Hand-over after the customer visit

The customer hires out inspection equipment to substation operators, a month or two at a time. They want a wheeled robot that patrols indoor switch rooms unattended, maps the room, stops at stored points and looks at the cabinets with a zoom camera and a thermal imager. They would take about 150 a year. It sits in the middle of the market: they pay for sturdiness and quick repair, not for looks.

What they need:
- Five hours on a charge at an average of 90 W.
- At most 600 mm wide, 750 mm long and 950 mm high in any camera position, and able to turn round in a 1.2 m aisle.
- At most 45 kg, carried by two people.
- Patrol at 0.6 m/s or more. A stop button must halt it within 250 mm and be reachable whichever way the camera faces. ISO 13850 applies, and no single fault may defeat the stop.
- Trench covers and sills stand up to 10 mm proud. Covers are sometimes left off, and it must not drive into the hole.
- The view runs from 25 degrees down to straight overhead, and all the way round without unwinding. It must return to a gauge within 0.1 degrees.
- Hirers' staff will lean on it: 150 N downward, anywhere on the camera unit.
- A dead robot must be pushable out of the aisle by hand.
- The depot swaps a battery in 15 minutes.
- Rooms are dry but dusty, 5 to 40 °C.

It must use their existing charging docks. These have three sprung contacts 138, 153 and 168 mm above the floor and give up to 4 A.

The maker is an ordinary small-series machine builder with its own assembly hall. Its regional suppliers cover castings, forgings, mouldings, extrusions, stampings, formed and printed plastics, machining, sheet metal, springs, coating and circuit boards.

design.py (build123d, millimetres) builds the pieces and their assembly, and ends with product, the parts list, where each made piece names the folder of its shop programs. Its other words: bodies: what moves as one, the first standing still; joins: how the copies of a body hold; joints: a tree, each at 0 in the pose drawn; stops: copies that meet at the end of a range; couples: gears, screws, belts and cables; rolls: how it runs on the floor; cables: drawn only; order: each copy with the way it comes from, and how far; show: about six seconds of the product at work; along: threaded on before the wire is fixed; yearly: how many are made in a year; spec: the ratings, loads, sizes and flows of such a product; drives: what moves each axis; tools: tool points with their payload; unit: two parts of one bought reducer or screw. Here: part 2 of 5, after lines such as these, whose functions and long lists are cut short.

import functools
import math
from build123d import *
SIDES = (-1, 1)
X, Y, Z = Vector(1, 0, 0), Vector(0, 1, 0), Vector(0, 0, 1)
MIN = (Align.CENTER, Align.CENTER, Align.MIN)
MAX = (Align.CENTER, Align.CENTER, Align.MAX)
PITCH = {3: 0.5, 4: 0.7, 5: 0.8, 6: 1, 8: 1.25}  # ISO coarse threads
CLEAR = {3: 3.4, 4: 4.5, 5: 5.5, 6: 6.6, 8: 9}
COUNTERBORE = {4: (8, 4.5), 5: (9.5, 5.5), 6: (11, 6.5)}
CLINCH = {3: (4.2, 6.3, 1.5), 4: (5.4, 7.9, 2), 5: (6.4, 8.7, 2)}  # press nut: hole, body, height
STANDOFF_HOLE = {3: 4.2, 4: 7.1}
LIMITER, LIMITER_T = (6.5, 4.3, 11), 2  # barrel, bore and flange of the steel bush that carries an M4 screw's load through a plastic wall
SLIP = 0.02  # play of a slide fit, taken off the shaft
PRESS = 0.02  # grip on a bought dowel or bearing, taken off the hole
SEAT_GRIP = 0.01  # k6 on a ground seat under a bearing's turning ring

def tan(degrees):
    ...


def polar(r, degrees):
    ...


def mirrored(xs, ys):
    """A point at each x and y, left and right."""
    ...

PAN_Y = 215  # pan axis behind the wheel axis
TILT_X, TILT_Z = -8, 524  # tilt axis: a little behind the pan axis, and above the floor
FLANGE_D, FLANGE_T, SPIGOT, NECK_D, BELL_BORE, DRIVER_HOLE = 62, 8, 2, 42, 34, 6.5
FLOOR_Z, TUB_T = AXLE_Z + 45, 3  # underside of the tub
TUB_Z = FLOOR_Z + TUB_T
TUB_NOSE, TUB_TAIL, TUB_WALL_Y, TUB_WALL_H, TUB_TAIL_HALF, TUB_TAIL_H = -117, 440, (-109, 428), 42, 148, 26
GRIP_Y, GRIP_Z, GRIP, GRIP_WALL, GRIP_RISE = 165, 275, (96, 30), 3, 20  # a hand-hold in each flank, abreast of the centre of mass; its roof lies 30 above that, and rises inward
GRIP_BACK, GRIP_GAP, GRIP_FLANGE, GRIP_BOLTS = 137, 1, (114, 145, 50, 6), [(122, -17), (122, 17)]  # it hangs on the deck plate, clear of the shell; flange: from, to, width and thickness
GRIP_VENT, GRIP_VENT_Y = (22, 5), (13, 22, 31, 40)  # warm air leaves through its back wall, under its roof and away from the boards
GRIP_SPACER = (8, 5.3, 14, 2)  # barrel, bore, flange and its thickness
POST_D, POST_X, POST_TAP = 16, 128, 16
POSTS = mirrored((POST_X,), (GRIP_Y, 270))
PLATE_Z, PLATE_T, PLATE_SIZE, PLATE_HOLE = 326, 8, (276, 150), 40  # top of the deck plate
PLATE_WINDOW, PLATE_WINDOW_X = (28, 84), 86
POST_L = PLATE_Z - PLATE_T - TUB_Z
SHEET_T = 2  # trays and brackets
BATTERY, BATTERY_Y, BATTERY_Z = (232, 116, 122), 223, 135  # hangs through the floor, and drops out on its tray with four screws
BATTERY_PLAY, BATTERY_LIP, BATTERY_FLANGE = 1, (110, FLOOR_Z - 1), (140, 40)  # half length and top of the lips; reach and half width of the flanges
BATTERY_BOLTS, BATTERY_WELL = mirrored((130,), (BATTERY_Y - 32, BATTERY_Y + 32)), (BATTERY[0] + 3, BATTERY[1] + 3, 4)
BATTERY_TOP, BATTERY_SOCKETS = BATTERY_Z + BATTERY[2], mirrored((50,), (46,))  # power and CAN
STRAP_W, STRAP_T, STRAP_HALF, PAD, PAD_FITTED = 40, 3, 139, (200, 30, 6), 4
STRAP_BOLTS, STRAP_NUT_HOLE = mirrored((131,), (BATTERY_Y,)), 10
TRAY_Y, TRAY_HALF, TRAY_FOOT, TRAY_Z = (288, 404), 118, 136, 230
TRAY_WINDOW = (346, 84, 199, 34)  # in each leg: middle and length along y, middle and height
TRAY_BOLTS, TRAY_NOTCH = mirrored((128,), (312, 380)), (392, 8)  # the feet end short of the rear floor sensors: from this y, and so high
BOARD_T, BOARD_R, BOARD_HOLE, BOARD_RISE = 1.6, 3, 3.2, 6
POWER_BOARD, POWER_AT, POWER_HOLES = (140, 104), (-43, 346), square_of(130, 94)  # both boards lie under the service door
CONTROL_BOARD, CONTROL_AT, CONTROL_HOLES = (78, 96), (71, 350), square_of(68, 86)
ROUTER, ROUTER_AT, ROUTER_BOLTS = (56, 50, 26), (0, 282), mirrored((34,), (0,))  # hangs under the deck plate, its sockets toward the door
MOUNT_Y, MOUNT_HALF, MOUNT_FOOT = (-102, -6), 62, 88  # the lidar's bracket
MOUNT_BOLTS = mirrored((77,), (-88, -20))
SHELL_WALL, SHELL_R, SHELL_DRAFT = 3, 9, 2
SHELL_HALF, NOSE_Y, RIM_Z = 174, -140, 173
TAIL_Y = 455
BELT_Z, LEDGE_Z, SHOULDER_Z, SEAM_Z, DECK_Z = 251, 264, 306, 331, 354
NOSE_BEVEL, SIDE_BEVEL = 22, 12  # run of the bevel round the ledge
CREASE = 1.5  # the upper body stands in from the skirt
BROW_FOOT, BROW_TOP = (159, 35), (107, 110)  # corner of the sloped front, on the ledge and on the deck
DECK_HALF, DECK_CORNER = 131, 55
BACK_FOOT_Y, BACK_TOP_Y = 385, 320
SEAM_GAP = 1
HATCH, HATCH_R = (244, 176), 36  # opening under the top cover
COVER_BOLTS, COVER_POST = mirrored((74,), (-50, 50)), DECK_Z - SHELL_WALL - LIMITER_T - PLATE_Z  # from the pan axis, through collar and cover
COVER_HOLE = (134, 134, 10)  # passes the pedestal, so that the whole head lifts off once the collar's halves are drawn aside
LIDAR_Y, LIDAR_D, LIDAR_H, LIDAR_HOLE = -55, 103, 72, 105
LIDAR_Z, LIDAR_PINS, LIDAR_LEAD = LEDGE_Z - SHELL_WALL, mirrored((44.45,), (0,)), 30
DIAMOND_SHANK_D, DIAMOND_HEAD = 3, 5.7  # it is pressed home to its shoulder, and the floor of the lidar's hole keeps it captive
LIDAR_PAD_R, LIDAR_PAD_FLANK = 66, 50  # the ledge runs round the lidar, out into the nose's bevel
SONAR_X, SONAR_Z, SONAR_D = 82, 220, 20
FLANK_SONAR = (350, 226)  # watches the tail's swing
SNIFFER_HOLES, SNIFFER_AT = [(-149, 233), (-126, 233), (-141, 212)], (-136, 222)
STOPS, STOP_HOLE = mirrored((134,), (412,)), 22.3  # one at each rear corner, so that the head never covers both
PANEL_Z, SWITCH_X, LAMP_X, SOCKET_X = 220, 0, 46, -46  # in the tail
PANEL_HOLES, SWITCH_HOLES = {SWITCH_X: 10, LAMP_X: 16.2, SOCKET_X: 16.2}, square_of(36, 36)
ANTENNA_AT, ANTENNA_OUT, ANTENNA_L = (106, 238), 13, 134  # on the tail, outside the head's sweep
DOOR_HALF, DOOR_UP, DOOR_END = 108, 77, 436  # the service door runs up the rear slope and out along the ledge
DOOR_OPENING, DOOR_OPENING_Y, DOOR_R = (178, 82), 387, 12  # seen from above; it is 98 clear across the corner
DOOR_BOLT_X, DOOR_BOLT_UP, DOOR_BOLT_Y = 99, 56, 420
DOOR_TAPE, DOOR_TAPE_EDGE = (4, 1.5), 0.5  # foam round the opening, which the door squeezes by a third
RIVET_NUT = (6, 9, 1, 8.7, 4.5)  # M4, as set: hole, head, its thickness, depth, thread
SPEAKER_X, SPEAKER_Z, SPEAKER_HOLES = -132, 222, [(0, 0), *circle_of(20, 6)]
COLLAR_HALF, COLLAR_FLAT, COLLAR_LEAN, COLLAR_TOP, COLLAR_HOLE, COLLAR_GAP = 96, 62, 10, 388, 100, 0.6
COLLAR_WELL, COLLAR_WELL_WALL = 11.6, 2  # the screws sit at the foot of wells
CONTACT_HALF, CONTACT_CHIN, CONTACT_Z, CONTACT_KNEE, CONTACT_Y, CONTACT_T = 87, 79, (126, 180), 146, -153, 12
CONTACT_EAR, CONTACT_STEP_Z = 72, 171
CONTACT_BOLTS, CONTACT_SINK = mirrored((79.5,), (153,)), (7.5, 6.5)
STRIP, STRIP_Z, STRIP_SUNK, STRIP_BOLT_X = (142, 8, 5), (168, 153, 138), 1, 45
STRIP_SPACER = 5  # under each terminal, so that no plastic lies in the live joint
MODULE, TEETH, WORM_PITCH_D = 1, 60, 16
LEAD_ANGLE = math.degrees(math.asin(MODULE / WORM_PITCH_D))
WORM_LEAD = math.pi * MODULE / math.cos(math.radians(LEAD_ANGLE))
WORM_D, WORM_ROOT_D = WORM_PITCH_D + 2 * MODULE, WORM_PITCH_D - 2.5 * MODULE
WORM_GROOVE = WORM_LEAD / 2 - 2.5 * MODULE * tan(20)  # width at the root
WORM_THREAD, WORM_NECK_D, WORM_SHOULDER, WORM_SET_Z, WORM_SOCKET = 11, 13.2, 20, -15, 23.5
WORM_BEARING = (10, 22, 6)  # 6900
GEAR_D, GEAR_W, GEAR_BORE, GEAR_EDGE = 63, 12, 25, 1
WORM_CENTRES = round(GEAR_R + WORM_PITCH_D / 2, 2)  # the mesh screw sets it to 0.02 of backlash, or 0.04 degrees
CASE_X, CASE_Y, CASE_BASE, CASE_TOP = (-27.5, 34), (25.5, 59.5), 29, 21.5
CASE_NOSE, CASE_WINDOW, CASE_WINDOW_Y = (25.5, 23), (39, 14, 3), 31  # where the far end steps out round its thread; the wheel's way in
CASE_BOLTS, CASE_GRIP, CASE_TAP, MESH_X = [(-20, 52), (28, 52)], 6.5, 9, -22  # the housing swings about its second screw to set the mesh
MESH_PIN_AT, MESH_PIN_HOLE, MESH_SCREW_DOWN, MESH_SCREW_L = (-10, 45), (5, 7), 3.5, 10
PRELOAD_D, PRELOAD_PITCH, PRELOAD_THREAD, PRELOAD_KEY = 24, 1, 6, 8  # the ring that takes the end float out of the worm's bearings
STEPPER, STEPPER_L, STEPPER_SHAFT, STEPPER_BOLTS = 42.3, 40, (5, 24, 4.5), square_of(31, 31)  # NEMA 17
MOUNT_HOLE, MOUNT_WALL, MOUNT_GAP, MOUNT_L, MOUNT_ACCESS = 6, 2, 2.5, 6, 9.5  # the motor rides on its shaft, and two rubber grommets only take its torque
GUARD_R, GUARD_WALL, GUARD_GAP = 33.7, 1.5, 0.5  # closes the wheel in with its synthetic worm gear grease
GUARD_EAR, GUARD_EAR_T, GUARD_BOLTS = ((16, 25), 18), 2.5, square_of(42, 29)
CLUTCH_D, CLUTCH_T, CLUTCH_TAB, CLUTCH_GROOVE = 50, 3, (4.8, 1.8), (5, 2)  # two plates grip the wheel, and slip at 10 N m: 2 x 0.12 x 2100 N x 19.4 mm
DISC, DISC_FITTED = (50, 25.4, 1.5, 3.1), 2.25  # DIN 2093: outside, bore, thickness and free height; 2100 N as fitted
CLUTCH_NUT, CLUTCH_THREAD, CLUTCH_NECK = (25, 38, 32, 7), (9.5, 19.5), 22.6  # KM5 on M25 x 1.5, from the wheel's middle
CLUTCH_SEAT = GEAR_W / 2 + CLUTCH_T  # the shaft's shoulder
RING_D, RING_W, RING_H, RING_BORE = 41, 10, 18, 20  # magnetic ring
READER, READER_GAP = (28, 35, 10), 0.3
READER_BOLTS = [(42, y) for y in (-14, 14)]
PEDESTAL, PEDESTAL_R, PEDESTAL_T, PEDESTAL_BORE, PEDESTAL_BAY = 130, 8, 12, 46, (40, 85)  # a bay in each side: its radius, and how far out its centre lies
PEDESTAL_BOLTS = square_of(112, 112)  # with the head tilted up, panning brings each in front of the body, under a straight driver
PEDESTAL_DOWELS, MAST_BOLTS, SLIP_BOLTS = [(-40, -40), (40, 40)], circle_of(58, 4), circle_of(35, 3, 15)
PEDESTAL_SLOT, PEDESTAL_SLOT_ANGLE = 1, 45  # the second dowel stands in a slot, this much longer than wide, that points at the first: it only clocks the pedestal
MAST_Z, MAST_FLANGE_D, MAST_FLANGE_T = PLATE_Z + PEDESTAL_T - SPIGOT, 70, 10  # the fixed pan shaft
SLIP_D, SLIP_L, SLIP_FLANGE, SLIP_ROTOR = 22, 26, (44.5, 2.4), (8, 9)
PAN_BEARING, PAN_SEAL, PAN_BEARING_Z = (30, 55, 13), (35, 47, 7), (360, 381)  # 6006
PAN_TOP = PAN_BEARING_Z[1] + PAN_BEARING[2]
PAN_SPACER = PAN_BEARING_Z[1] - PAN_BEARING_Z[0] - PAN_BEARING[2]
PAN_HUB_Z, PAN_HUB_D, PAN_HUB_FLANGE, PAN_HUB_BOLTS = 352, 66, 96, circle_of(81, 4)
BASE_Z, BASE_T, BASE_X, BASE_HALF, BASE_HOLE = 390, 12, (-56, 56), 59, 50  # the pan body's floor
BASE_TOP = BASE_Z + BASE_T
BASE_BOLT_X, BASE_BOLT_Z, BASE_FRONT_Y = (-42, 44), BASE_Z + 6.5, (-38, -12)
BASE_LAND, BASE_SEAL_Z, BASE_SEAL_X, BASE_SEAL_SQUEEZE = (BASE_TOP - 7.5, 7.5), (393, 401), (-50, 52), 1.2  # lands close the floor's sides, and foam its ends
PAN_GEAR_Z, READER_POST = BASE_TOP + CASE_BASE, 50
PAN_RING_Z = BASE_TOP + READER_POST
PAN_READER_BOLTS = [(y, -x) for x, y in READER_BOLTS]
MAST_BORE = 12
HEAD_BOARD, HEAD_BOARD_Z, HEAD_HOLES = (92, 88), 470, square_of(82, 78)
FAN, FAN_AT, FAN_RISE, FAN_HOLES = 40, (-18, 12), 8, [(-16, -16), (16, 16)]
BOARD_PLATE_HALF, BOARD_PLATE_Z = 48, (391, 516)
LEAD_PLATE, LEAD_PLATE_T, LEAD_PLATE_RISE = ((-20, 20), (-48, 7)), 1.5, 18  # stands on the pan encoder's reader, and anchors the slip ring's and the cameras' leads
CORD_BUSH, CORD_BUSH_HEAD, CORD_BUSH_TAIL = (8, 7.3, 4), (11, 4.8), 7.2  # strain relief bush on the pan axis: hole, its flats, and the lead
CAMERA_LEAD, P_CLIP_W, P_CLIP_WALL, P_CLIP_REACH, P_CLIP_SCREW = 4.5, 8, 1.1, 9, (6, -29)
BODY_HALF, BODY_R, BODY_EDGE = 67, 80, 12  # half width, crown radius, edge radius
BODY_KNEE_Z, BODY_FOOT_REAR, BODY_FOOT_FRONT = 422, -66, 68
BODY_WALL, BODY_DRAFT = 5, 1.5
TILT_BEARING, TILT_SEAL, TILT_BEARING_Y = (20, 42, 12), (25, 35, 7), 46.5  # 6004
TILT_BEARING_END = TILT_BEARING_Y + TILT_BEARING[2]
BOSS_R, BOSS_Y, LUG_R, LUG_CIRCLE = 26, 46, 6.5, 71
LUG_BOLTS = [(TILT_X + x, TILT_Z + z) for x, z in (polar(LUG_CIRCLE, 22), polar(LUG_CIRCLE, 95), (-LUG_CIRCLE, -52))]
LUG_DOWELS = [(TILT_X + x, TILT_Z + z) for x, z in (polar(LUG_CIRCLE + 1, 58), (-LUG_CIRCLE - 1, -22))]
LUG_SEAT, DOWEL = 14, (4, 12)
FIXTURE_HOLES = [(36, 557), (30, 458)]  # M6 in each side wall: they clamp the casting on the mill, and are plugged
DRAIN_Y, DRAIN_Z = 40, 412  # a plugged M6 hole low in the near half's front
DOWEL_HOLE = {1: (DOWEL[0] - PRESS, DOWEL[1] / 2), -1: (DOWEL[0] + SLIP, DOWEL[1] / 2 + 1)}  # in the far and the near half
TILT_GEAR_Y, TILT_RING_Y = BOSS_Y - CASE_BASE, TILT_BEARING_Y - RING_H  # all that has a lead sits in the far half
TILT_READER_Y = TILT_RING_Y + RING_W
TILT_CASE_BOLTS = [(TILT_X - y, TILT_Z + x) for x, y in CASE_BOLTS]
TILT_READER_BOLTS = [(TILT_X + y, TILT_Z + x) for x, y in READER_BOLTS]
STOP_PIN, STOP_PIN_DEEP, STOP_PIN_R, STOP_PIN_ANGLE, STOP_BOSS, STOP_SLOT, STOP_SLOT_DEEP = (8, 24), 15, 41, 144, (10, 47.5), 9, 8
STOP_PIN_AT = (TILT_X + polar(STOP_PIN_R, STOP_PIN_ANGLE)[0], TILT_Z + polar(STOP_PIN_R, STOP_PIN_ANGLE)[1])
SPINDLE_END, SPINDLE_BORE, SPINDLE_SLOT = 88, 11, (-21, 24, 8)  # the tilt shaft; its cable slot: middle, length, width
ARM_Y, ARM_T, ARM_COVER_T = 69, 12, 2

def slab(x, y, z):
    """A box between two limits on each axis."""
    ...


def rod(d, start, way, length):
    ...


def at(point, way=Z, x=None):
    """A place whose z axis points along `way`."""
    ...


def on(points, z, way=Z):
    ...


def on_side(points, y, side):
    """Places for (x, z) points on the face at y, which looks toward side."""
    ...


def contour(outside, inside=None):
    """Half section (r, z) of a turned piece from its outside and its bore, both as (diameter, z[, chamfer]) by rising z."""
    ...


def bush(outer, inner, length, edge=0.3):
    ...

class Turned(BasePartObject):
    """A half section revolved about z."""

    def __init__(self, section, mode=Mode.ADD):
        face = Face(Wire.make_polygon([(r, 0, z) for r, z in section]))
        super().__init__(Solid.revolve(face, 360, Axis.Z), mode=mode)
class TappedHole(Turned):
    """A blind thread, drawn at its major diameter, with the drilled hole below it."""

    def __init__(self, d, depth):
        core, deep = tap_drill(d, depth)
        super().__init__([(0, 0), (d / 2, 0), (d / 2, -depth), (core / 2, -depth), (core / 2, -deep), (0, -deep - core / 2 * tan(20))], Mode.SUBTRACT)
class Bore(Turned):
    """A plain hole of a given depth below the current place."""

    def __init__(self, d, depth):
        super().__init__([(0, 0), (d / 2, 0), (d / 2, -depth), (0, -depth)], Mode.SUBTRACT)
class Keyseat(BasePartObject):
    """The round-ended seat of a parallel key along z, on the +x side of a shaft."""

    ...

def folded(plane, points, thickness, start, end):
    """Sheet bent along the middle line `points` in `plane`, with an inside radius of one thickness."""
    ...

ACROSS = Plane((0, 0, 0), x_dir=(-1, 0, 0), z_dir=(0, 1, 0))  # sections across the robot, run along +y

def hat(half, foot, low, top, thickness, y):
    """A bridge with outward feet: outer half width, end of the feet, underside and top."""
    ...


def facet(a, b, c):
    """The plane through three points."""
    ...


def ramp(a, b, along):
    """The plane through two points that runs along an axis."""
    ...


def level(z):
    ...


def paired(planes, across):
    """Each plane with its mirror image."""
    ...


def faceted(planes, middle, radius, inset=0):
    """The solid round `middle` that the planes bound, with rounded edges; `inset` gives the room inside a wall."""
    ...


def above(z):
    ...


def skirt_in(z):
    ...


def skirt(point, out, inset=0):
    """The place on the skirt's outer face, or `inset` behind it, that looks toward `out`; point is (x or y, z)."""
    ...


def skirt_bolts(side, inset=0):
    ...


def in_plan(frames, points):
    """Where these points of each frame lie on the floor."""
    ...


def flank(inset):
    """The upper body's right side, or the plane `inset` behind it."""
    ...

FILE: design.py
def make_grip():
    """The right one, at its height in the robot: a cup that slopes up from the shell's opening, under a flange."""
    (inner, outer, wide, thick), top = GRIP_FLANGE, PLATE_Z - PLATE_T
    mouth = SHELL_HALF - CREASE - SHELL_WALL - GRIP_GAP - skirt_in(GRIP_Z)
    roof, inward = GRIP_Z + GRIP[1] / 2, Vector(-1, 0, tan(GRIP_RISE))
    start = Plane(Vector(mouth, 0, GRIP_Z) - inward * 3, Y, X)
    with BuildPart() as grip:
        with BuildSketch(Plane.XZ):
            Polygon((inner, top), (inner, top - thick), (GRIP_BACK, top - thick), (GRIP_BACK, roof), (mouth - 6, roof), (mouth - 6, roof + 6), (outer, top), align=None)
        extrude(amount=wide / 2, both=True)
        for wall, back, mode in ((GRIP_WALL, GRIP_BACK, Mode.ADD), (0, GRIP_BACK + GRIP_WALL, Mode.SUBTRACT)):
            with BuildSketch(start):
                SlotOverall(*(size + 2 * wall for size in GRIP))
            extrude(amount=(mouth + 3 - back) * inward.length, dir=inward.normalized(), mode=mode)
        split(bisect_by=flank(SHELL_WALL + GRIP_GAP), keep=Keep.BOTTOM)
        with BuildSketch(Plane((GRIP_BACK, 0, GRIP_Z + (mouth - GRIP_BACK - GRIP_WALL) * tan(GRIP_RISE)), Y, X)):
            with Locations(*mirrored(GRIP_VENT_Y, (0,))):
                SlotOverall(*GRIP_VENT, rotation=90)
        extrude(amount=GRIP_WALL, mode=Mode.SUBTRACT)
        for d, points in ((POST_D + 1, [(POST_X, 0)]), (GRIP_SPACER[0], GRIP_BOLTS)):
            with Locations(*on(points, top)):
                Bore(d, thick)
    return grip.part


GRIPS = [Pos(0, GRIP_Y) * Rot(0, 0, turn) for turn in (180, 0)]
POST = contour([(POST_D, 0, 0.5), (POST_D, POST_L, 0.5)])
PLATE_POSTS = [(x, y - PAN_Y) for x, y in POSTS]
PLATE_ROUTER_BOLTS = [(x + ROUTER_AT[0], y + ROUTER_AT[1] - PAN_Y) for x, y in ROUTER_BOLTS]
PLATE_THREADS = {6: PEDESTAL_BOLTS, 5: [(x, y - PAN_Y) for x, y in in_plan(GRIPS, GRIP_BOLTS)], 4: COVER_BOLTS + PLATE_ROUTER_BOLTS}


def make_post():
    with BuildPart() as post:
        Turned(POST)
        with Locations((0, 0, POST_L), at((0, 0, 0), -Z)):
            TappedHole(6, POST_TAP)
    return post.part


def countersink(d):
    """Head diameter of an ISO 10642 screw."""
    return round(2.24 * d, 2)


def make_deck_plate():
    with BuildPart() as plate:
        with BuildSketch():
            RectangleRounded(*PLATE_SIZE, 14)
            Circle(PLATE_HOLE / 2, mode=Mode.SUBTRACT)
            with GridLocations(2 * PLATE_WINDOW_X, 0, 2, 1):
                RectangleRounded(*PLATE_WINDOW, 10, mode=Mode.SUBTRACT)
            for d, points in (*PLATE_THREADS.items(), (DOWEL[0] - PRESS, PEDESTAL_DOWELS)):
                with Locations(*points):
                    Circle(d / 2, mode=Mode.SUBTRACT)
        extrude(amount=-PLATE_T)
        with Locations(*PLATE_POSTS):
            CounterSinkHole(CLEAR[6] / 2, countersink(6) / 2, counter_sink_angle=90)
    return plate.part


def make_battery_tray():
    """Hangs under the floor by its flanges; it stands at its height in the robot."""
    low, high, (reach, half) = BATTERY_Z - SHEET_T / 2, FLOOR_Z - SHEET_T / 2, BATTERY_FLANGE
    leg, lip = (size / 2 + BATTERY_PLAY + SHEET_T / 2 for size in BATTERY[:2])
    with BuildPart() as tray:
        add(folded(Plane.YZ, [(-lip, BATTERY_LIP[1]), (-lip, low), (lip, low), (lip, BATTERY_LIP[1])], SHEET_T, -BATTERY_LIP[0], BATTERY_LIP[0]))
        add(folded(ACROSS, [(-reach, high), (-leg, high), (-leg, low), (leg, low), (leg, high), (reach, high)], SHEET_T, -half, half))
        for d, points in ((CLEAR[5], BATTERY_BOLTS), (STRAP_NUT_HOLE, STRAP_BOLTS)):
            with Locations(*[(x, y - BATTERY_Y, FLOOR_Z) for x, y in points]):
                Bore(d, SHEET_T)
    return tray.part


STRAP_H = BATTERY_TOP + PAD_FITTED - TUB_Z


def make_battery_strap():
    """Stays on the floor; the tray's screws draw the pack up against its pad."""
    with BuildPart() as strap:
        add(hat(BATTERY_WELL[0] / 2 + 0.5 + STRAP_T, STRAP_HALF, 0, STRAP_H + STRAP_T, STRAP_T, (-STRAP_W / 2, STRAP_W / 2)))
        with Locations(*[(x, 0, STRAP_T) for x, _ in STRAP_BOLTS]):
            Bore(CLEAR[4], STRAP_T)
    return strap.part


def make_battery_pad():
    with BuildPart() as pad:
        with BuildSketch():
            RectangleRounded(*PAD[:2], 4)
        extrude(amount=-PAD[2])
    return pad.part


def shifted(points, by):
    return [(x + by[0], y + by[1]) for x, y in points]


POWER_POSTS, CONTROL_POSTS = shifted(POWER_HOLES, POWER_AT), shifted(CONTROL_HOLES, CONTROL_AT)


def make_electronics_tray():
    with BuildPart() as tray:
        add(hat(TRAY_HALF, TRAY_FOOT, TUB_Z, TRAY_Z, SHEET_T, TRAY_Y))
        with BuildSketch(Plane.YZ):
            with Locations(TRAY_WINDOW[::2]):
                RectangleRounded(*TRAY_WINDOW[1::2], 8)
        extrude(amount=TRAY_FOOT, both=True, mode=Mode.SUBTRACT)
        add(slab((-TRAY_FOOT, TRAY_FOOT), (TRAY_NOTCH[0], TRAY_Y[1]), (TUB_Z, TUB_Z + TRAY_NOTCH[1])), mode=Mode.SUBTRACT)
        for d, points, z in ((CLEAR[4], TRAY_BOLTS, TUB_Z + SHEET_T), (STANDOFF_HOLE[3], POWER_POSTS + CONTROL_POSTS, TRAY_Z)):
            with Locations(*on(points, z)):
                Bore(d, SHEET_T)
    return tray.part


def make_lidar_bracket():
    with BuildPart() as bracket:
        add(hat(MOUNT_HALF, MOUNT_FOOT, TUB_Z, LIDAR_Z, TUB_T, MOUNT_Y))
        with Locations(*on(MOUNT_BOLTS, TUB_Z + TUB_T)):
            Bore(CLEAR[5], TUB_T)
        for d, points in ((CLEAR[6], [(0, 0)]), (DOWEL[0] - PRESS, LIDAR_PINS[:1]), (DIAMOND_SHANK_D - PRESS, LIDAR_PINS[1:]), (16, [(0, LIDAR_LEAD)])):
            with Locations(*on(shifted(points, (0, LIDAR_Y)), LIDAR_Z)):
                Bore(d, TUB_T)
    return bracket.part


def make_contact_block():
    """Stands on its back: x across, y up from the floor as in the robot, z forward from the back of its ears."""
    deep, (low, high) = TUB_NOSE - CONTACT_Y, CONTACT_Z
    with BuildPart() as block:
        with BuildSketch() as face:
            Polygon((-CONTACT_CHIN, low), (CONTACT_CHIN, low), (CONTACT_HALF, CONTACT_KNEE), (CONTACT_HALF, high), (-CONTACT_HALF, high), (-CONTACT_HALF, CONTACT_KNEE), align=None)
            fillet(face.vertices(), 4)
        extrude(amount=deep)
        chamfer(block.faces().sort_by(Axis.Z)[-1].edges(), 1)
        add(slab((-CONTACT_EAR, CONTACT_EAR), (0, 300), (0, deep - CONTACT_T)), mode=Mode.SUBTRACT)  # room for the terminals
        add(slab((-200, 200), (CONTACT_STEP_Z, 300), (0, deep - CONTACT_T)), mode=Mode.SUBTRACT)  # the skirt's rim passes here
        with BuildSketch(Plane.XY.offset(deep)):
            with Locations(*[(0, z) for z in STRIP_Z]):
                SlotOverall(STRIP[0] + 0.4, STRIP[1] + 0.4)
        extrude(amount=-STRIP[2] - STRIP_SUNK, mode=Mode.SUBTRACT)
        for side, d in zip(SIDES, (STRIP_SPACER + 0.1, CLEAR[3])):
            with Locations(*[(side * STRIP_BOLT_X, z, deep) for z in STRIP_Z]):
                Bore(d, deep)
        with Locations(*on(CONTACT_BOLTS, deep)):
            Bore(CLEAR[4], deep)
            Bore(*CONTACT_SINK)
    return block.part


def make_contact_strip():
    with BuildPart() as strip:
        with BuildSketch():
            SlotOverall(*STRIP[:2])
            with GridLocations(2 * STRIP_BOLT_X, 0, 2, 1):
                Circle(1.5, mode=Mode.SUBTRACT)
        extrude(amount=STRIP[2])
    return strip.part


def bare_board(size, holes):
    with BuildPart() as board:
        with BuildSketch():
            RectangleRounded(*size, BOARD_R)
            with Locations(*holes):
                Circle(BOARD_HOLE / 2, mode=Mode.SUBTRACT)
        extrude(amount=BOARD_T)
    return board.part


def make_power_board():
    return bare_board(POWER_BOARD, POWER_HOLES)


def make_controller_board():
    return bare_board(CONTROL_BOARD, CONTROL_HOLES)


def make_head_board():
    return bare_board(HEAD_BOARD, HEAD_HOLES + shifted(FAN_HOLES, FAN_AT))


# ================================================================ shell
@functools.cache
def skirt_body(inset):
    lean = skirt_in(BELT_Z)
    ends = []
    for y, way, bevel in ((NOSE_Y, 1, NOSE_BEVEL), (TAIL_Y, -1, SIDE_BEVEL)):
        ends += [ramp((0, y, RIM_Z), (0, y + way * lean, BELT_Z), X), ramp((0, y + way * lean, BELT_Z), (0, y + way * (lean + bevel), LEDGE_Z), X)]
    side = [ramp((SHELL_HALF, 0, RIM_Z), (SHELL_HALF - lean, 0, BELT_Z), Y), ramp((SHELL_HALF - lean, 0, BELT_Z), (SHELL_HALF - lean - SIDE_BEVEL, 0, LEDGE_Z), Y)]
    return faceted([*ends, *paired(side, X), level(LEDGE_Z), level(RIM_Z - 40)], (0, PAN_Y, BELT_Z - 30), SHELL_R, inset)


@functools.cache
def upper_body(top, inset):
    (foot_x, foot_y), (top_x, top_y) = BROW_FOOT, BROW_TOP
    shoulder = SHELL_HALF - CREASE - skirt_in(SHOULDER_Z)
    side = [ramp((SHELL_HALF - CREASE, 0, RIM_Z), (shoulder, 0, SHOULDER_Z), Y), ramp((shoulder, 0, SHOULDER_Z), (DECK_HALF, 0, DECK_Z), Y)]
    ends = []
    for foot, crest, way in ((foot_y, top_y, 1), (BACK_FOOT_Y, BACK_TOP_Y, -1)):
        ends.append(ramp((0, foot, LEDGE_Z), (0, crest, DECK_Z), X))
        side.append(facet((foot_x, foot, LEDGE_Z), (top_x, crest, DECK_Z), (DECK_HALF, crest + way * DECK_CORNER, DECK_Z)))
    return faceted([*ends, *paired(side, X), level(top), level(BELT_Z - 24)], (0, PAN_Y, SHOULDER_Z - 20), SHELL_R, inset)


def lidar_pad(inset):
    top, high = LIDAR_PAD_R - inset * tan(LIDAR_PAD_FLANK / 2), LEDGE_Z - BELT_Z - inset
    with BuildPart() as round_pad:
        with Locations((0, LIDAR_Y, BELT_Z)):
            Cone(top + high / tan(LIDAR_PAD_FLANK), top, high, align=MIN)
        fillet(round_pad.edges().group_by(Axis.Z)[-1], SHELL_R - inset)
    return round_pad.part


def shell_body(inset):
    return skirt_body(inset) + lidar_pad(inset) + upper_body(SEAM_Z, inset)


SONARS = [skirt((side * SONAR_X, SONAR_Z), out) for out in (-Y, Y) for side in SIDES] + [skirt(FLANK_SONAR, X * side) for side in SIDES]
ANTENNA = skirt(ANTENNA_AT, Y)
DOOR_SLOPE = math.degrees(math.atan2(DECK_Z - LEDGE_Z, BACK_FOOT_Y - BACK_TOP_Y))
SLOPE = Pos(0, BACK_FOOT_Y, LEDGE_Z) * Rot(-DOOR_SLOPE, 0, 0)  # -y runs up the rear slope from its foot
DOOR_NUTS = [SLOPE * Pos(side * DOOR_BOLT_X, -DOOR_BOLT_UP) for side in SIDES] + on(mirrored((DOOR_BOLT_X,), (DOOR_BOLT_Y,)), LEDGE_Z)


def panel(x):
    return skirt((x, PANEL_Z), Y)


SHELL_HOLES = [
    (6.5, ANTENNA),
    *((RIVET_NUT[0], place) for place in DOOR_NUTS),
    *((CLEAR[4], panel(SWITCH_X) * Pos(*point)) for point in SWITCH_HOLES),
    *((SONAR_D + 0.3, place) for place in SONARS),
    *((4, skirt(point, -Y)) for point in SNIFFER_HOLES),
    *((4, skirt(point, Y)) for point in shifted(SPEAKER_HOLES, (SPEAKER_X, SPEAKER_Z))),
    *((LIMITER[0], place) for side in SIDES for place in skirt_bolts(side)),
    *((STOP_HOLE, place) for place in on(STOPS, LEDGE_Z)),
    *((d, panel(x)) for x, d in PANEL_HOLES.items()),
]


HAND_HOLE = [size + 2 * GRIP_GAP for size in GRIP]  # the fingers bear on the grip behind it
HAND_HOLES = [Plane((side * (SHELL_HALF - CREASE - skirt_in(GRIP_Z)), GRIP_Y, GRIP_Z), Y, (side, 0, -tan(SHELL_DRAFT))) for side in SIDES]  # each square to the opposite flank


def make_shell():
    with BuildPart() as shell:
        add(shell_body(0))
        add(shell_body(SHELL_WALL), mode=Mode.SUBTRACT)
        add(above(RIM_Z), mode=Mode.INTERSECT)
        with BuildSketch(Plane((0, PAN_Y, SEAM_Z))):
            RectangleRounded(*HATCH, HATCH_R)
        extrude(amount=SHELL_WALL + 1, both=True, mode=Mode.SUBTRACT)
        with BuildSketch(Plane((0, DOOR_OPENING_Y, SEAM_Z))):
            RectangleRounded(*DOOR_OPENING, DOOR_R)
        extrude(amount=BELT_Z - SEAM_Z, mode=Mode.SUBTRACT)
        with BuildSketch(*HAND_HOLES):
            SlotOverall(*HAND_HOLE)
        extrude(amount=2 * SHELL_WALL, both=True, mode=Mode.SUBTRACT)
        for d, place in [(LIDAR_HOLE, at((0, LIDAR_Y, LEDGE_Z))), *SHELL_HOLES]:
            with Locations(place):
                Cylinder(d / 2, 2 * SHELL_WALL + 2, mode=Mode.SUBTRACT)
    return shell.part


DOOR_Z = LEDGE_Z + RIVET_NUT[2]  # it lies on the heads of its nuts


def make_service_door():
    lift = RIVET_NUT[2] + SHEET_T / 2
    top = (SLOPE * Pos(0, -DOOR_UP, lift)).position
    with BuildPart() as door:
        add(folded(Plane.YZ, [(top.Y, top.Z), (BACK_FOOT_Y + lift * tan(DOOR_SLOPE / 2), LEDGE_Z + lift), (DOOR_END, LEDGE_Z + lift)], SHEET_T, -DOOR_HALF, DOOR_HALF))
        corners = door.edges().filter_by(lambda e: abs(e.length - SHEET_T) < 0.01).group_by(Axis.Y)
        fillet(corners[0] + corners[-1], 6)
        with Locations(*[place * Pos(0, 0, 2 * lift) for place in DOOR_NUTS]):
            Bore(CLEAR[4], 2 * lift)
    return door.part


def make_door_tape():
    """As it lies on the shell, before the door squeezes it."""
    wide, thick = DOOR_TAPE
    under, over = ([tuple((SLOPE * Pos(0, -DOOR_UP, z)).position)[1:], (BACK_FOOT_Y + z * tan(DOOR_SLOPE / 2), LEDGE_Z + z), (DOOR_END, LEDGE_Z + z)] for z in (0, thick))
    with BuildPart() as tape:
        with BuildSketch(Plane.YZ):
            Polygon(*under, *over[::-1], align=None)
        extrude(amount=DOOR_HALF, both=True)
        with BuildSketch(Plane((0, DOOR_OPENING_Y, BELT_Z))):
            for edge, mode in ((DOOR_TAPE_EDGE + wide, Mode.ADD), (DOOR_TAPE_EDGE, Mode.SUBTRACT)):
                RectangleRounded(*(size + 2 * edge for size in DOOR_OPENING), DOOR_R + edge, mode=mode)
        extrude(amount=DECK_Z - BELT_Z, mode=Mode.INTERSECT)
    return tape.part


def make_top_cover():
    with BuildPart() as cover:
        add(upper_body(DECK_Z, 0))
        add(upper_body(DECK_Z, SHELL_WALL), mode=Mode.SUBTRACT)
        add(above(SEAM_Z + SEAM_GAP), mode=Mode.INTERSECT)
        with BuildSketch(Plane((0, PAN_Y, DECK_Z))):
            RectangleRounded(*COVER_HOLE)
            with Locations(*COVER_BOLTS):
                Circle(LIMITER[0] / 2)
        extrude(amount=-SHELL_WALL - 1, mode=Mode.SUBTRACT)
    return cover.part


def collar_body(inset):
    """An eight-sided frustum round the pan axis."""
    corner = (COLLAR_HALF + COLLAR_FLAT) / math.sqrt(2)
    planes = [ramp((*polar(r, a), DECK_Z), (*polar(r - COLLAR_LEAN, a), COLLAR_TOP), (*polar(1, a + 90), 0)) for a, r in zip(range(0, 360, 45), (COLLAR_HALF, corner) * 4)]
    return faceted([*planes, level(COLLAR_TOP), level(DECK_Z - 20)], (0, 0, DECK_Z), 4, inset)


def make_collar_half():
    with BuildPart() as collar:
        add(collar_body(0))
        add(collar_body(SHELL_WALL), mode=Mode.SUBTRACT)
        with Locations(*on(COVER_BOLTS, COLLAR_TOP)):
            Cylinder(COLLAR_WELL / 2 + COLLAR_WELL_WALL, COLLAR_TOP - DECK_Z, align=MAX)
            Bore(COLLAR_WELL, COLLAR_TOP - DECK_Z - SHELL_WALL)
            Bore(LIMITER[0], COLLAR_TOP - DECK_Z)
        with Locations((0, 0, COLLAR_TOP)):
            Bore(COLLAR_HOLE, SHELL_WALL + 1)
        add(above(DECK_Z), mode=Mode.INTERSECT)
        split(bisect_by=Plane.YZ.offset(COLLAR_GAP / 2))
    return collar.part


# ================================================================ worm drive
WORM_END = WORM_SHOULDER + WORM_BEARING[2]
WORM_START, WORM_SEAT, MOTOR_FACE = CASE_X[0], WORM_BEARING[0] + SEAT_GRIP, CASE_X[0] - MOUNT_GAP
WORM_BLANK = contour(
    [(WORM_SEAT, WORM_START, 0.4), (WORM_SEAT, -WORM_SHOULDER), (WORM_NECK_D, -WORM_SHOULDER, 0.2), (WORM_NECK_D, -WORM_THREAD), (WORM_D, -WORM_THREAD, 1.5), (WORM_D, WORM_THREAD, 1.5), (WORM_NECK_D, WORM_THREAD), (WORM_NECK_D, WORM_SHOULDER, 0.2), (WORM_SEAT, WORM_SHOULDER), (WORM_SEAT, WORM_END, 0.4)]
)
WORM_SOCKET_D = STEPPER_SHAFT[0] + SLIP


def make_worm():
    root, tip, turns = WORM_ROOT_D / 2, WORM_D / 2 + 0.2, math.ceil(WORM_THREAD / WORM_LEAD) + 1
    low, high = WORM_GROOVE / 2, WORM_GROOVE / 2 + (tip - root) * tan(20)
    section = Face(Wire.make_polygon([(root, 0, -low), (tip, 0, -high), (tip, 0, high), (root, 0, low)]))
    groove = Solid.sweep(section, Wire([Edge.make_helix(WORM_LEAD, WORM_LEAD, root)]), is_frenet=True)
    with BuildPart() as worm:
        with Locations(Rot(0, 0, 100)):
            Turned(WORM_BLANK)
        for turn in range(-turns, turns):
            add(Pos(0, 0, turn * WORM_LEAD) * groove, mode=Mode.SUBTRACT)
        add(rod(WORM_SOCKET_D, (0, 0, WORM_START), Z, WORM_SOCKET), mode=Mode.SUBTRACT)  # takes the motor's shaft
        add(rod(3, (0, 0, WORM_SET_Z), X, WORM_D), mode=Mode.SUBTRACT)  # its set screw goes in through the wheel's window
    return worm.part


PRELOAD_NOSE, PRELOAD_RECESS = CASE_X[1] - PRELOAD_THREAD, (18, 1.5)
WORM_RING = contour([(WORM_BEARING[1] - 0.2, WORM_END, 0.2), (WORM_BEARING[1] - 0.2, PRELOAD_NOSE), (PRELOAD_D, PRELOAD_NOSE, 0.6), (PRELOAD_D, CASE_X[1], 0.6)], [(PRELOAD_RECESS[0], WORM_END), (PRELOAD_RECESS[0], WORM_END + PRELOAD_RECESS[1]), (PRELOAD_KEY, WORM_END + PRELOAD_RECESS[1]), (PRELOAD_KEY, CASE_X[1])])


def make_worm_ring():
    """Screwed against the far bearing's outer ring until the float is gone, and locked with compound."""
    with BuildPart() as ring:
        Turned(WORM_RING)
        add(cut_socket(PRELOAD_KEY, CASE_X[1], CASE_X[1] - WORM_END), mode=Mode.SUBTRACT)
    return ring.part


def make_worm_wheel():
    """The throat wraps the worm. Its hobbed flanks are drawn as plain gashes, a little wide"""
    tip, throat, out = WORM_D / 2 + 0.25 * MODULE, WORM_PITCH_D / 2 - MODULE, WORM_PITCH_D / 2 - 2 * MODULE
    gap = lambda r: WORM_LEAD / 4 + 0.1 + (WORM_PITCH_D / 2 - r) * tan(24)
    with BuildPart(mode=Mode.PRIVATE) as gash:
        with Locations(at((WORM_CENTRES, 0, 0), (0, 1, tan(LEAD_ANGLE)), -X) * Rot(0, 0, 180)):
            Turned([(out, -gap(out)), (tip, -gap(tip)), (tip, gap(tip)), (out, gap(out))])
    with BuildPart() as wheel:
        with BuildSketch(Plane.XZ):
            Polygon(*contour([(GEAR_D, z, GEAR_EDGE) for z in (-GEAR_W / 2, GEAR_W / 2)], [(GEAR_BORE, z, 0.5) for z in (-GEAR_W / 2, GEAR_W / 2)]), align=None)
            with Locations((WORM_CENTRES, 0)):
                Circle(throat, mode=Mode.SUBTRACT)
        revolve(axis=Axis.Z)
        with PolarLocations(0, TEETH, 180 / TEETH):
            add(gash.part, mode=Mode.SUBTRACT)
    return wheel.part


def make_clutch_plate():
    wide, deep = CLUTCH_TAB
    with BuildPart() as plate:
        with BuildSketch():
            Circle(CLUTCH_D / 2)
            Circle(GEAR_BORE / 2 + 0.1, mode=Mode.SUBTRACT)
            with Locations((GEAR_BORE / 2 - deep, 0)):
                Rectangle(2 * deep, wide, align=(Align.MIN, Align.CENTER))
        extrude(amount=CLUTCH_T)
    return plate.part


def make_disc_spring():
    """As fitted, with its rim on z = 0."""
    outer, bore, thick, _ = DISC
    return revolved([(bore / 2, DISC_FITTED - thick), (outer / 2, 0), (outer / 2, thick), (bore / 2, DISC_FITTED)])


CASE_LIP_D, PRELOAD_TAP = 18, PRELOAD_THREAD + PRELOAD_PITCH
CASE_MOTOR_BOLTS = [(WORM_CENTRES + y, z) for y, z in STEPPER_BOLTS if y > 0]
CASE_MOUNT_DEEP, GUARD_TAP = CASE_X[1] - CASE_X[0] - MOUNT_WALL, 7

def make_worm_housing():
    """The origin is the middle of the worm wheel; the worm lies along x, and the motor at -x."""
    long = CASE_X[1] - CASE_X[0]
    with BuildPart() as case:
        add(slab(CASE_X, CASE_Y, (-CASE_BASE, CASE_TOP)))
        add(slab((CASE_NOSE[0], CASE_X[1]), (CASE_NOSE[1], CASE_Y[0]), (-CASE_BASE, CASE_TOP)))
        with Locations(at((CASE_X[1], WORM_CENTRES, 0), X)):
            Bore(PRELOAD_D, PRELOAD_TAP)
            Bore(PRELOAD_D - PRELOAD_PITCH, PRELOAD_TAP + 1.5 * PRELOAD_PITCH)
            Bore(WORM_BEARING[1], CASE_X[1] + WORM_END)
            Bore(CASE_LIP_D, long)
        with BuildSketch(Plane.XZ.offset(-CASE_Y[0])):
            RectangleRounded(*CASE_WINDOW)
        extrude(amount=CASE_Y[0] - CASE_WINDOW_Y, mode=Mode.SUBTRACT)
        with Locations(*[at((CASE_X[1], y, z), X) for y, z in CASE_MOTOR_BOLTS]):  # the key reaches the motor's screws through these
            Bore(MOUNT_ACCESS, CASE_MOUNT_DEEP)
            Bore(MOUNT_HOLE, long)
        with Locations(*on(CASE_BOLTS, -CASE_BASE, -Z)):
            TappedHole(5, CASE_TAP)
        with Locations(at((*MESH_PIN_AT, -CASE_BASE), -Z)):  # only the pan drive takes this pin
            Bore(*DOWEL_HOLE[1])
        with Locations(*on_side(GUARD_BOLTS, CASE_Y[0], -1)):
            TappedHole(3, GUARD_TAP)
    return case.part


def make_gear_guard():
    """Two of these cups close over the wheel and the rims of its clutch plates, and are screwed to the housing."""
    room, (ear_x, ear_z) = GEAR_W / 2 + GUARD_GAP, GUARD_EAR
    with BuildPart() as guard:
        Cylinder(GUARD_R, room + GUARD_WALL, align=MIN)
        add(slab((-GUARD_R, GUARD_R), (-GUARD_R, CASE_Y[0]), (0, ear_z)), mode=Mode.INTERSECT)
        for side in SIDES:
            add(slab([side * x for x in ear_x], (CASE_Y[0] - GUARD_EAR_T, CASE_Y[0]), (0, ear_z)))
        Cylinder(GUARD_R - GUARD_WALL, room, align=MIN, mode=Mode.SUBTRACT)
        Cylinder(CLUTCH_D / 2 + GUARD_GAP, ear_z, align=MIN, mode=Mode.SUBTRACT)
        add(slab((-ear_x[0] / 2, ear_x[0] / 2), (0, GUARD_R), (0, ear_z)), mode=Mode.SUBTRACT)  # blunts the side wall's tips
        with Locations(*on_side([(x, z) for x, z in GUARD_BOLTS if z > 0], CASE_Y[0], 1)):
            Bore(CLEAR[3], GUARD_EAR_T)
    return guard.part


def make_motor_grommet():
    """It stands on the motor's face."""
    back = MOUNT_GAP + MOUNT_WALL
    return revolved(contour([(9, 0, 0.5), (9, MOUNT_GAP), (MOUNT_HOLE, MOUNT_GAP), (MOUNT_HOLE, back), (MOUNT_HOLE + 1.4, back), (MOUNT_HOLE - 0.4, MOUNT_L)], [(4, 0), (4, MOUNT_L)]))


def stepper_slice(top, tall, corner):
    with BuildPart() as block:
        with Locations((0, 0, top)):
            Box(STEPPER, STEPPER, tall, align=MAX)
        chamfer(block.edges().filter_by(Axis.Z), corner)
    return block.part


def make_stepper():
    with BuildPart() as motor:
        for top, tall, corner in ((0, 8, 4.5), (-8, STEPPER_L - 17, 6), (9 - STEPPER_L, 9, 4.5)):
            add(stepper_slice(top, tall, corner))
        Cylinder((WORM_BEARING[1] - SLIP) / 2, 2, align=MIN)
        add(slab((-8, 8), (-STEPPER / 2 - 5, -STEPPER / 2), (1 - STEPPER_L, 8 - STEPPER_L)))  # keyed socket
        with Locations((0, 0, 2)):
            Bore(STEPPER_SHAFT[0] + 0.1, 9)
        with Locations(*STEPPER_BOLTS):
            Bore(3, 4.5)
    return motor.part


def make_stepper_shaft():
    d, long, flat = STEPPER_SHAFT
    with BuildPart() as shaft:
        Turned(contour([(d, -6.9), (d, long, 0.3)]))
        add(slab((flat - d / 2, d), (-d, d), (long - 15, long)), mode=Mode.SUBTRACT)
    return shaft.part


RING_HUB_D, RING_SET_Z = 30, 13.5


def make_encoder_ring():
    with BuildPart() as ring:
        Turned(contour([(RING_D, 0, 0.3), (RING_D, RING_W, 0.3), (RING_HUB_D, RING_W), (RING_HUB_D, RING_H, 1.6)], [(RING_BORE, 0, 0.6), (RING_BORE, RING_H, 0.3)]))
        add(rod(4, (0, 0, RING_SET_Z), X, RING_HUB_D), mode=Mode.SUBTRACT)
    return ring.part


def make_encoder_reader():
    with BuildPart() as reader:
        with Locations((RING_D / 2 + READER_GAP, 0, 0)):
            Box(*READER, align=(Align.MIN, Align.CENTER, Align.MIN))
        fillet(reader.edges().filter_by(Axis.Z), 1.5)
        with Locations(*on(READER_BOLTS, READER[2])):
            Bore(CLEAR[3], READER[2])
    return reader.part


# ================================================================ pan stage
def make_pedestal():
    with BuildPart() as pedestal:
        with BuildSketch():
            RectangleRounded(PEDESTAL, PEDESTAL, PEDESTAL_R)
            with PolarLocations(PEDESTAL_BAY[1], 4):
                Circle(PEDESTAL_BAY[0], mode=Mode.SUBTRACT)
            for d, points in ((PEDESTAL_BORE, [(0, 0)]), (CLEAR[6], PEDESTAL_BOLTS), (DOWEL[0] + SLIP, PEDESTAL_DOWELS[:1]), (CLEAR[5], MAST_BOLTS)):
                with Locations(*points):
                    Circle(d / 2, mode=Mode.SUBTRACT)
            with Locations(PEDESTAL_DOWELS[1]):
                SlotCenterToCenter(PEDESTAL_SLOT, DOWEL[0] + SLIP, rotation=PEDESTAL_SLOT_ANGLE, mode=Mode.SUBTRACT)
        extrude(amount=PEDESTAL_T)
        with Locations((0, 0, PEDESTAL_T)):
            Bore(MAST_FLANGE_D, SPIGOT)
        with Locations(*on(MAST_BOLTS, 0, -Z)):
            Bore(*COUNTERBORE[5])
    return pedestal.part


def clutch_seat(middle):
    """Outline points of a shaft from the shoulder behind a wheel to the end of the nut's thread."""
    end = middle + CLUTCH_THREAD[1]
    return [(GEAR_BORE - SLIP, middle - CLUTCH_SEAT), (GEAR_BORE - SLIP, end - 1.2), (CLUTCH_NECK, end)]


MAST_THREAD, MAST_RELIEF, MAST_NECK = (PAN_TOP + 2, PAN_TOP + 9), 3, 27.6  # M30 x 1.5
MAST_SEAT, MAST_END, MAST_POCKET = PAN_GEAR_Z - CLUTCH_SEAT, PAN_RING_Z + RING_H, MAST_Z + SLIP_L + SLIP_ROTOR[1] + 3
MAST_GROOVE = (CLUTCH_GROOVE[0], PAN_GEAR_Z + 5, 36)  # for the clutch plates' tabs: width, middle and length
MAST = contour(
    [
        (MAST_FLANGE_D - 0.1, MAST_Z, 0.5), (MAST_FLANGE_D - 0.1, MAST_Z + MAST_FLANGE_T, 0.5), (PAN_SEAL[0], MAST_Z + MAST_FLANGE_T), (PAN_SEAL[0], PAN_BEARING_Z[0], 0.8), (PAN_BEARING[0], PAN_BEARING_Z[0]),
        (PAN_BEARING[0], MAST_THREAD[0] - MAST_RELIEF), (MAST_NECK, MAST_THREAD[0] - MAST_RELIEF), (MAST_NECK, MAST_THREAD[0]), (PAN_BEARING[0], MAST_THREAD[0]), (PAN_BEARING[0], MAST_THREAD[1] - 1.2), (MAST_NECK, MAST_THREAD[1]),
        (MAST_NECK, MAST_SEAT), *clutch_seat(PAN_GEAR_Z), (CLUTCH_NECK, PAN_RING_Z), (RING_BORE - SLIP, PAN_RING_Z), (RING_BORE - SLIP, MAST_END, 0.6),
    ],
    [(SLIP_D + 0.2, MAST_Z, 0.5), (SLIP_D + 0.2, MAST_POCKET), (MAST_BORE, MAST_POCKET), (MAST_BORE, MAST_END, 0.8)],
)


def make_pan_shaft():
    with BuildPart() as shaft:
        Turned(MAST)
        Keyseat(GEAR_BORE, *MAST_GROOVE, CLUTCH_GROOVE[1])
        with Locations(*on(MAST_BOLTS, MAST_Z, -Z)):
            Bore(5, MAST_FLANGE_T)
        with Locations(*on(SLIP_BOLTS, MAST_Z, -Z)):
            TappedHole(3, 6.5)
    return shaft.part


PAN_HUB = contour(
    [(PAN_HUB_D, PAN_HUB_Z, 1), (PAN_HUB_D, BASE_Z - FLANGE_T), (PAN_HUB_FLANGE, BASE_Z - FLANGE_T, 0.5), (PAN_HUB_FLANGE, BASE_Z, 0.5), (PAN_HUB_D - SLIP, BASE_Z), (PAN_HUB_D - SLIP, PAN_TOP - 0.2, 0.5)],
    [(PAN_SEAL[1], PAN_HUB_Z, 0.6), (PAN_SEAL[1], PAN_BEARING_Z[0]), (PAN_BEARING[1] - PRESS, PAN_BEARING_Z[0]), (PAN_BEARING[1] - PRESS, PAN_TOP - 0.2, 0.6)],
)
PAN_INNER, PAN_OUTER = bush(35, PAN_BEARING[0] + 0.1, PAN_SPACER), bush(PAN_BEARING[1] - 0.1, 49, PAN_SPACER)


def make_pan_hub():
    with BuildPart() as hub:
        Turned(PAN_HUB)
        with Locations(*on(PAN_HUB_BOLTS, BASE_Z)):
            Bore(5, FLANGE_T)
    return hub.part


def make_pan_inner_spacer():
    with BuildPart() as spacer:
        Turned(PAN_INNER)
    return spacer.part


def make_pan_outer_spacer():
    with BuildPart() as spacer:
        Turned(PAN_OUTER)
    return spacer.part


BASE_SIDE_BOLTS = [(x, BASE_BOLT_Z) for x in BASE_BOLT_X]
BASE_CORNER, BASE_TAP = 5, 10
PAN_MESH_HOLE, PAN_MESH_DEEP = at((MESH_PIN_AT[0], BASE_HALF, BASE_TOP - MESH_SCREW_DOWN), Y), BASE_HALF - MESH_PIN_AT[1] - MESH_PIN_HOLE[0] / 2


def floor_blank():
    with BuildPart() as blank:
        add(slab(BASE_X, (-BASE_HALF, BASE_HALF), (BASE_Z, BASE_TOP)))
        chamfer(blank.edges().filter_by(Axis.Z), BASE_CORNER)
    return blank.part


def make_pan_floor():
    with BuildPart() as floor:
        add(floor_blank())
        with Locations(at((0, 0, BASE_Z), -Z)):  # takes the hub's spigot and holds the upper bearing down
            Bore(PAN_HUB_D, PAN_TOP - BASE_Z)
            Bore(BASE_HOLE, BASE_T)
            Turned([(0, 0), (PAN_HUB_D / 2 + 0.5, 0), (PAN_HUB_D / 2, -0.5), (0, -0.5)], Mode.SUBTRACT)
        with Locations(*on(PAN_HUB_BOLTS, BASE_TOP)):
            Bore(CLEAR[5], BASE_T)
            Bore(*COUNTERBORE[5])
        with Locations(*on(CASE_BOLTS, BASE_Z, -Z)):
            Bore(CLEAR[5], BASE_T)
            Bore(COUNTERBORE[5][0], BASE_T - CASE_GRIP)
        with Locations(*on(PAN_READER_BOLTS, BASE_TOP)):
            Bore(3, BASE_T)
        with Locations((*MESH_PIN_AT, BASE_TOP)):
            Bore(*MESH_PIN_HOLE)
        with Locations(PAN_MESH_HOLE):
            Bore(4, PAN_MESH_DEEP + 2 * PITCH[4])
        with Locations(*[place for side in SIDES for place in on_side(BASE_SIDE_BOLTS, side * BASE_HALF, side)], *[at((BASE_X[1], y, BASE_BOLT_Z), X) for y in BASE_FRONT_Y]):
            TappedHole(4, BASE_TAP)
    return floor.part


BOARD_PLATE_BOLTS = [(-y, BASE_BOLT_Z) for y in BASE_FRONT_Y]  # both on the near side, so that the board comes out with one half off
BOARD_PLATE_POSTS = shifted(HEAD_HOLES + shifted(FAN_HOLES, FAN_AT), (0, HEAD_BOARD_Z))


def make_board_plate():
    """Lies flat: y is the height above the floor, and the board stands on its +z side."""
    with BuildPart() as plate:
        with BuildSketch():
            with Locations((0, sum(BOARD_PLATE_Z) / 2)):
                RectangleRounded(2 * BOARD_PLATE_HALF, BOARD_PLATE_Z[1] - BOARD_PLATE_Z[0], 4)
            with Locations(*BOARD_PLATE_POSTS):
                Circle(STANDOFF_HOLE[3] / 2, mode=Mode.SUBTRACT)
            with Locations(*BOARD_PLATE_BOLTS):
                Circle(CLEAR[4] / 2, mode=Mode.SUBTRACT)
        extrude(amount=SHEET_T)
    return plate.part


def make_lead_plate():
    (x0, x1), (y0, y1) = LEAD_PLATE
    with BuildPart() as plate:
        with BuildSketch():
            with Locations(((x0 + x1) / 2, (y0 + y1) / 2)):
                RectangleRounded(x1 - x0, y1 - y0, 5)
            add(Circle(CORD_BUSH[0] / 2, mode=Mode.PRIVATE) & Rectangle(2 * CORD_BUSH[0], CORD_BUSH[1], mode=Mode.PRIVATE), mode=Mode.SUBTRACT)  # its flats keep the bush from turning
            for d, points in ((CLEAR[3], PAN_READER_BOLTS), (CLINCH[3][0], [P_CLIP_SCREW])):
                with Locations(*points):
                    Circle(d / 2, mode=Mode.SUBTRACT)
        extrude(amount=LEAD_PLATE_T)
    return plate.part


# ================================================================ pan body
def body_outline(inset):
    """The pan body seen along the tilt axis, run on below its foot."""
    r, rear, front, low = BODY_R - inset, TILT_X - BODY_R + inset, TILT_X + BODY_R - inset, 2 * BASE_Z - BODY_KNEE_Z
    feet = []
    for foot, wall, way in ((BODY_FOOT_REAR, TILT_X - BODY_R, 1), (BODY_FOOT_FRONT, TILT_X + BODY_R, -1)):
        slope = math.atan2(abs(foot - wall), BODY_KNEE_Z - BASE_Z)
        knee = BODY_KNEE_Z + inset * math.tan(slope / 2)
        feet.append([(wall + way * inset, knee), (wall + way * (inset + (knee - low) * math.tan(slope)), low)])
    with BuildSketch() as outline:
        with BuildLine():
            Polyline((rear, TILT_Z), *feet[0], *feet[1][::-1], (front, TILT_Z))
            ThreePointArc((front, TILT_Z), (TILT_X, TILT_Z + r), (rear, TILT_Z))
        make_face()
        fillet(outline.vertices().filter_by(lambda v: abs(v.Y - BODY_KNEE_Z) < 5), 25 - inset)
    return outline.sketch


def drafted(outline, start, end, shrink):
    """A body between two distances from the parting; its outline shrinks, or grows, by the draft on the way."""
    face = Pos(0, 0, start) * outline.face()
    return Solid.extrude_taper(face if face.normal_at().Z > 0 else -face, (0, 0, end - start), shrink * BODY_DRAFT)


def body_cup(inset, stock):
    first = body_outline(inset - stock * tan(BODY_DRAFT))
    cup = drafted(first, -stock, BODY_HALF - inset, 1)
    return cup.fillet(BODY_EDGE - inset, [e for e in cup.edges().group_by(Axis.Z)[-1] if e.center().Y > BASE_Z - 25])


def pad(points, r, top):
    """A drafted boss that stands on the side wall, round one point or along two."""
    a, b = Vector(points[0]), Vector(points[-1])
    with BuildSketch() as outline:
        if len(points) == 1:
            with Locations(a):
                Circle(r)
        else:
            SlotCenterPoint((a + b) / 2, b, 2 * r)
    return drafted(outline.sketch, top, BODY_HALF - 2, -1)


def lug(point, r, top):
    """A boss on the parting, run out into the wall."""
    out = (Vector(point) - Vector(TILT_X, min(point[1], TILT_Z))).normalized()
    return pad([point, Vector(point) + out * 10], r, top)


def body_casting(side, stock=0):
    """One half as cast, lying on its parting: x forward, y up, z outward. `stock` is left on the faces that are milled."""
    pads = [pad(TILT_CASE_BOLTS, 8, BOSS_Y - stock), pad([STOP_PIN_AT], *STOP_BOSS), *(pad([p], 5, TILT_READER_Y - stock) for p in TILT_READER_BOLTS)] if side > 0 else []
    with BuildPart() as casting:
        add(body_cup(0, stock))
        add(body_cup(BODY_WALL, stock + 1), mode=Mode.SUBTRACT)
        add(pad([(TILT_X, TILT_Z)], BOSS_R, BOSS_Y - stock))
        for boss in pads:
            add(boss)
        for boss in [*(lug(p, LUG_R, -stock) for p in LUG_BOLTS), *(lug(p, LUG_R - 1.5, -stock) for p in LUG_DOWELS), pad([(x, BASE_LAND[0]) for x in BASE_BOLT_X], BASE_LAND[1], BASE_HALF - stock)]:
            add(boss & body_cup(BODY_WALL / 2, stock))
        split(bisect_by=Plane((0, BASE_Z, 0), z_dir=(0, 1, -tan(BODY_DRAFT))))
    return casting.part


TILT_MESH_AT = (TILT_X - BODY_R, TILT_Z + MESH_X)
TILT_MESH_DEEP = 15
FOOT_SLOPE = (TILT_X + BODY_R - BODY_FOOT_FRONT) / (BODY_KNEE_Z - BASE_Z)
DRAIN = at((BODY_FOOT_FRONT + (DRAIN_Z - BASE_Z) * FOOT_SLOPE - DRAIN_Y * tan(BODY_DRAFT), DRAIN_Z, DRAIN_Y), (1, -FOOT_SLOPE, tan(BODY_DRAFT)))


def body_half(side):
    with BuildPart() as half:
        add(body_casting(side))
        with Locations(at((TILT_X, TILT_Z, BOSS_Y), -Z)):
            Bore(TILT_BEARING[1] - PRESS, TILT_BEARING_END - BOSS_Y)
            Bore(TILT_SEAL[1], BODY_HALF - BOSS_Y)
            Turned([(0, 0), (TILT_BEARING[1] / 2 + 0.5, 0), (TILT_BEARING[1] / 2, -0.5), (0, -0.5)], Mode.SUBTRACT)
        with Locations(*on(BASE_SIDE_BOLTS, BODY_HALF)):
            Bore(CLEAR[4], BODY_HALF - BASE_HALF)
            Bore(COUNTERBORE[4][0], 2)
        with Locations(*on(LUG_DOWELS, 0, -Z)):
            Bore(*DOWEL_HOLE[side])
        with Locations(*on(FIXTURE_HOLES, BODY_HALF), *[DRAIN] * (side < 0)):
            Cylinder(3, 2 * BODY_WALL + 1, mode=Mode.SUBTRACT)
        if side > 0:
            with Locations(*on(LUG_BOLTS, BODY_HALF)):
                Bore(CLEAR[4], BODY_HALF)
                Bore(7.5, BODY_HALF - LUG_SEAT)
            with Locations(*on(TILT_CASE_BOLTS, BODY_HALF)):  # the tilt mesh is set from outside, with the body closed
                Bore(CLEAR[5], BODY_HALF - BOSS_Y)
                Bore(COUNTERBORE[5][0], BODY_HALF - BOSS_Y - CASE_GRIP)
            with Locations(at((*TILT_MESH_AT, TILT_GEAR_Y), -X)):
                Bore(4, TILT_MESH_DEEP)
            with Locations(*on(TILT_READER_BOLTS, TILT_READER_Y, -Z)):
                TappedHole(3, 8)
            with Locations((*STOP_PIN_AT, BODY_HALF)):
                Bore(STOP_PIN[0] - PRESS, STOP_PIN_DEEP)
        else:
            with Locations(*on(LUG_BOLTS, 0, -Z)):
                TappedHole(4, 13)
    return half.part


def make_near_half():
    return body_half(-1)


def make_far_half():
    with BuildPart() as half:
        add(body_half(1))
        mirror(about=Plane.XY, mode=Mode.REPLACE)
    return half.part


def make_floor_seal(end):
    """A strip of foam on the floor's rear (0) or front (1) edge, before the halves press it"""
    start = BASE_SEAL_X[end]
    with BuildPart() as seal:
        add(body_cup(BODY_WALL - BASE_SEAL_SQUEEZE, 0))
        mirror(about=Plane.XY)
        add(slab((start, 2 * start), BASE_SEAL_Z, (-BODY_HALF, BODY_HALF)), mode=Mode.INTERSECT)
        add(Location(Plane.XZ).inverse() * floor_blank(), mode=Mode.SUBTRACT)
        if end:
            add(slab((BASE_X[1], BASE_X[1] + SHEET_T), (BASE_Z, BASE_TOP), (-BOARD_PLATE_HALF, BOARD_PLATE_HALF)), mode=Mode.SUBTRACT)
            add([rod(8, (BASE_X[1] + SHEET_T, BASE_BOLT_Z, -y), X, 2.4) for y in BASE_FRONT_Y], mode=Mode.SUBTRACT)
    return seal.part


# The tilt shaft lies along z, which points to the near arm.
SPINDLE_SEAT, SPINDLE_COLLAR = -TILT_GEAR_Y - CLUTCH_SEAT, 30
SPINDLE_RUN = (SPINDLE_SEAT - 4, TILT_BEARING_Y + 2.5)  # the clutch plates' tabs slide in along the whole neck
SPINDLE_GROOVE = (CLUTCH_GROOVE[0], sum(SPINDLE_RUN) / 2, SPINDLE_RUN[1] - SPINDLE_RUN[0])
SPINDLE_RELIEF, SPINDLE_NECK, SPINDLE_TAP = (ARM_Y + ARM_T - 1, ARM_Y + ARM_T + 1), 18.4, 8  # M20 x 1 outside, M12 x 1 inside
SPINDLE_TIP = [(TILT_BEARING[0], SPINDLE_RELIEF[0]), (SPINDLE_NECK, SPINDLE_RELIEF[0]), (SPINDLE_NECK, SPINDLE_RELIEF[1]), (TILT_BEARING[0], SPINDLE_RELIEF[1]), (TILT_BEARING[0], SPINDLE_END, 0.8)]
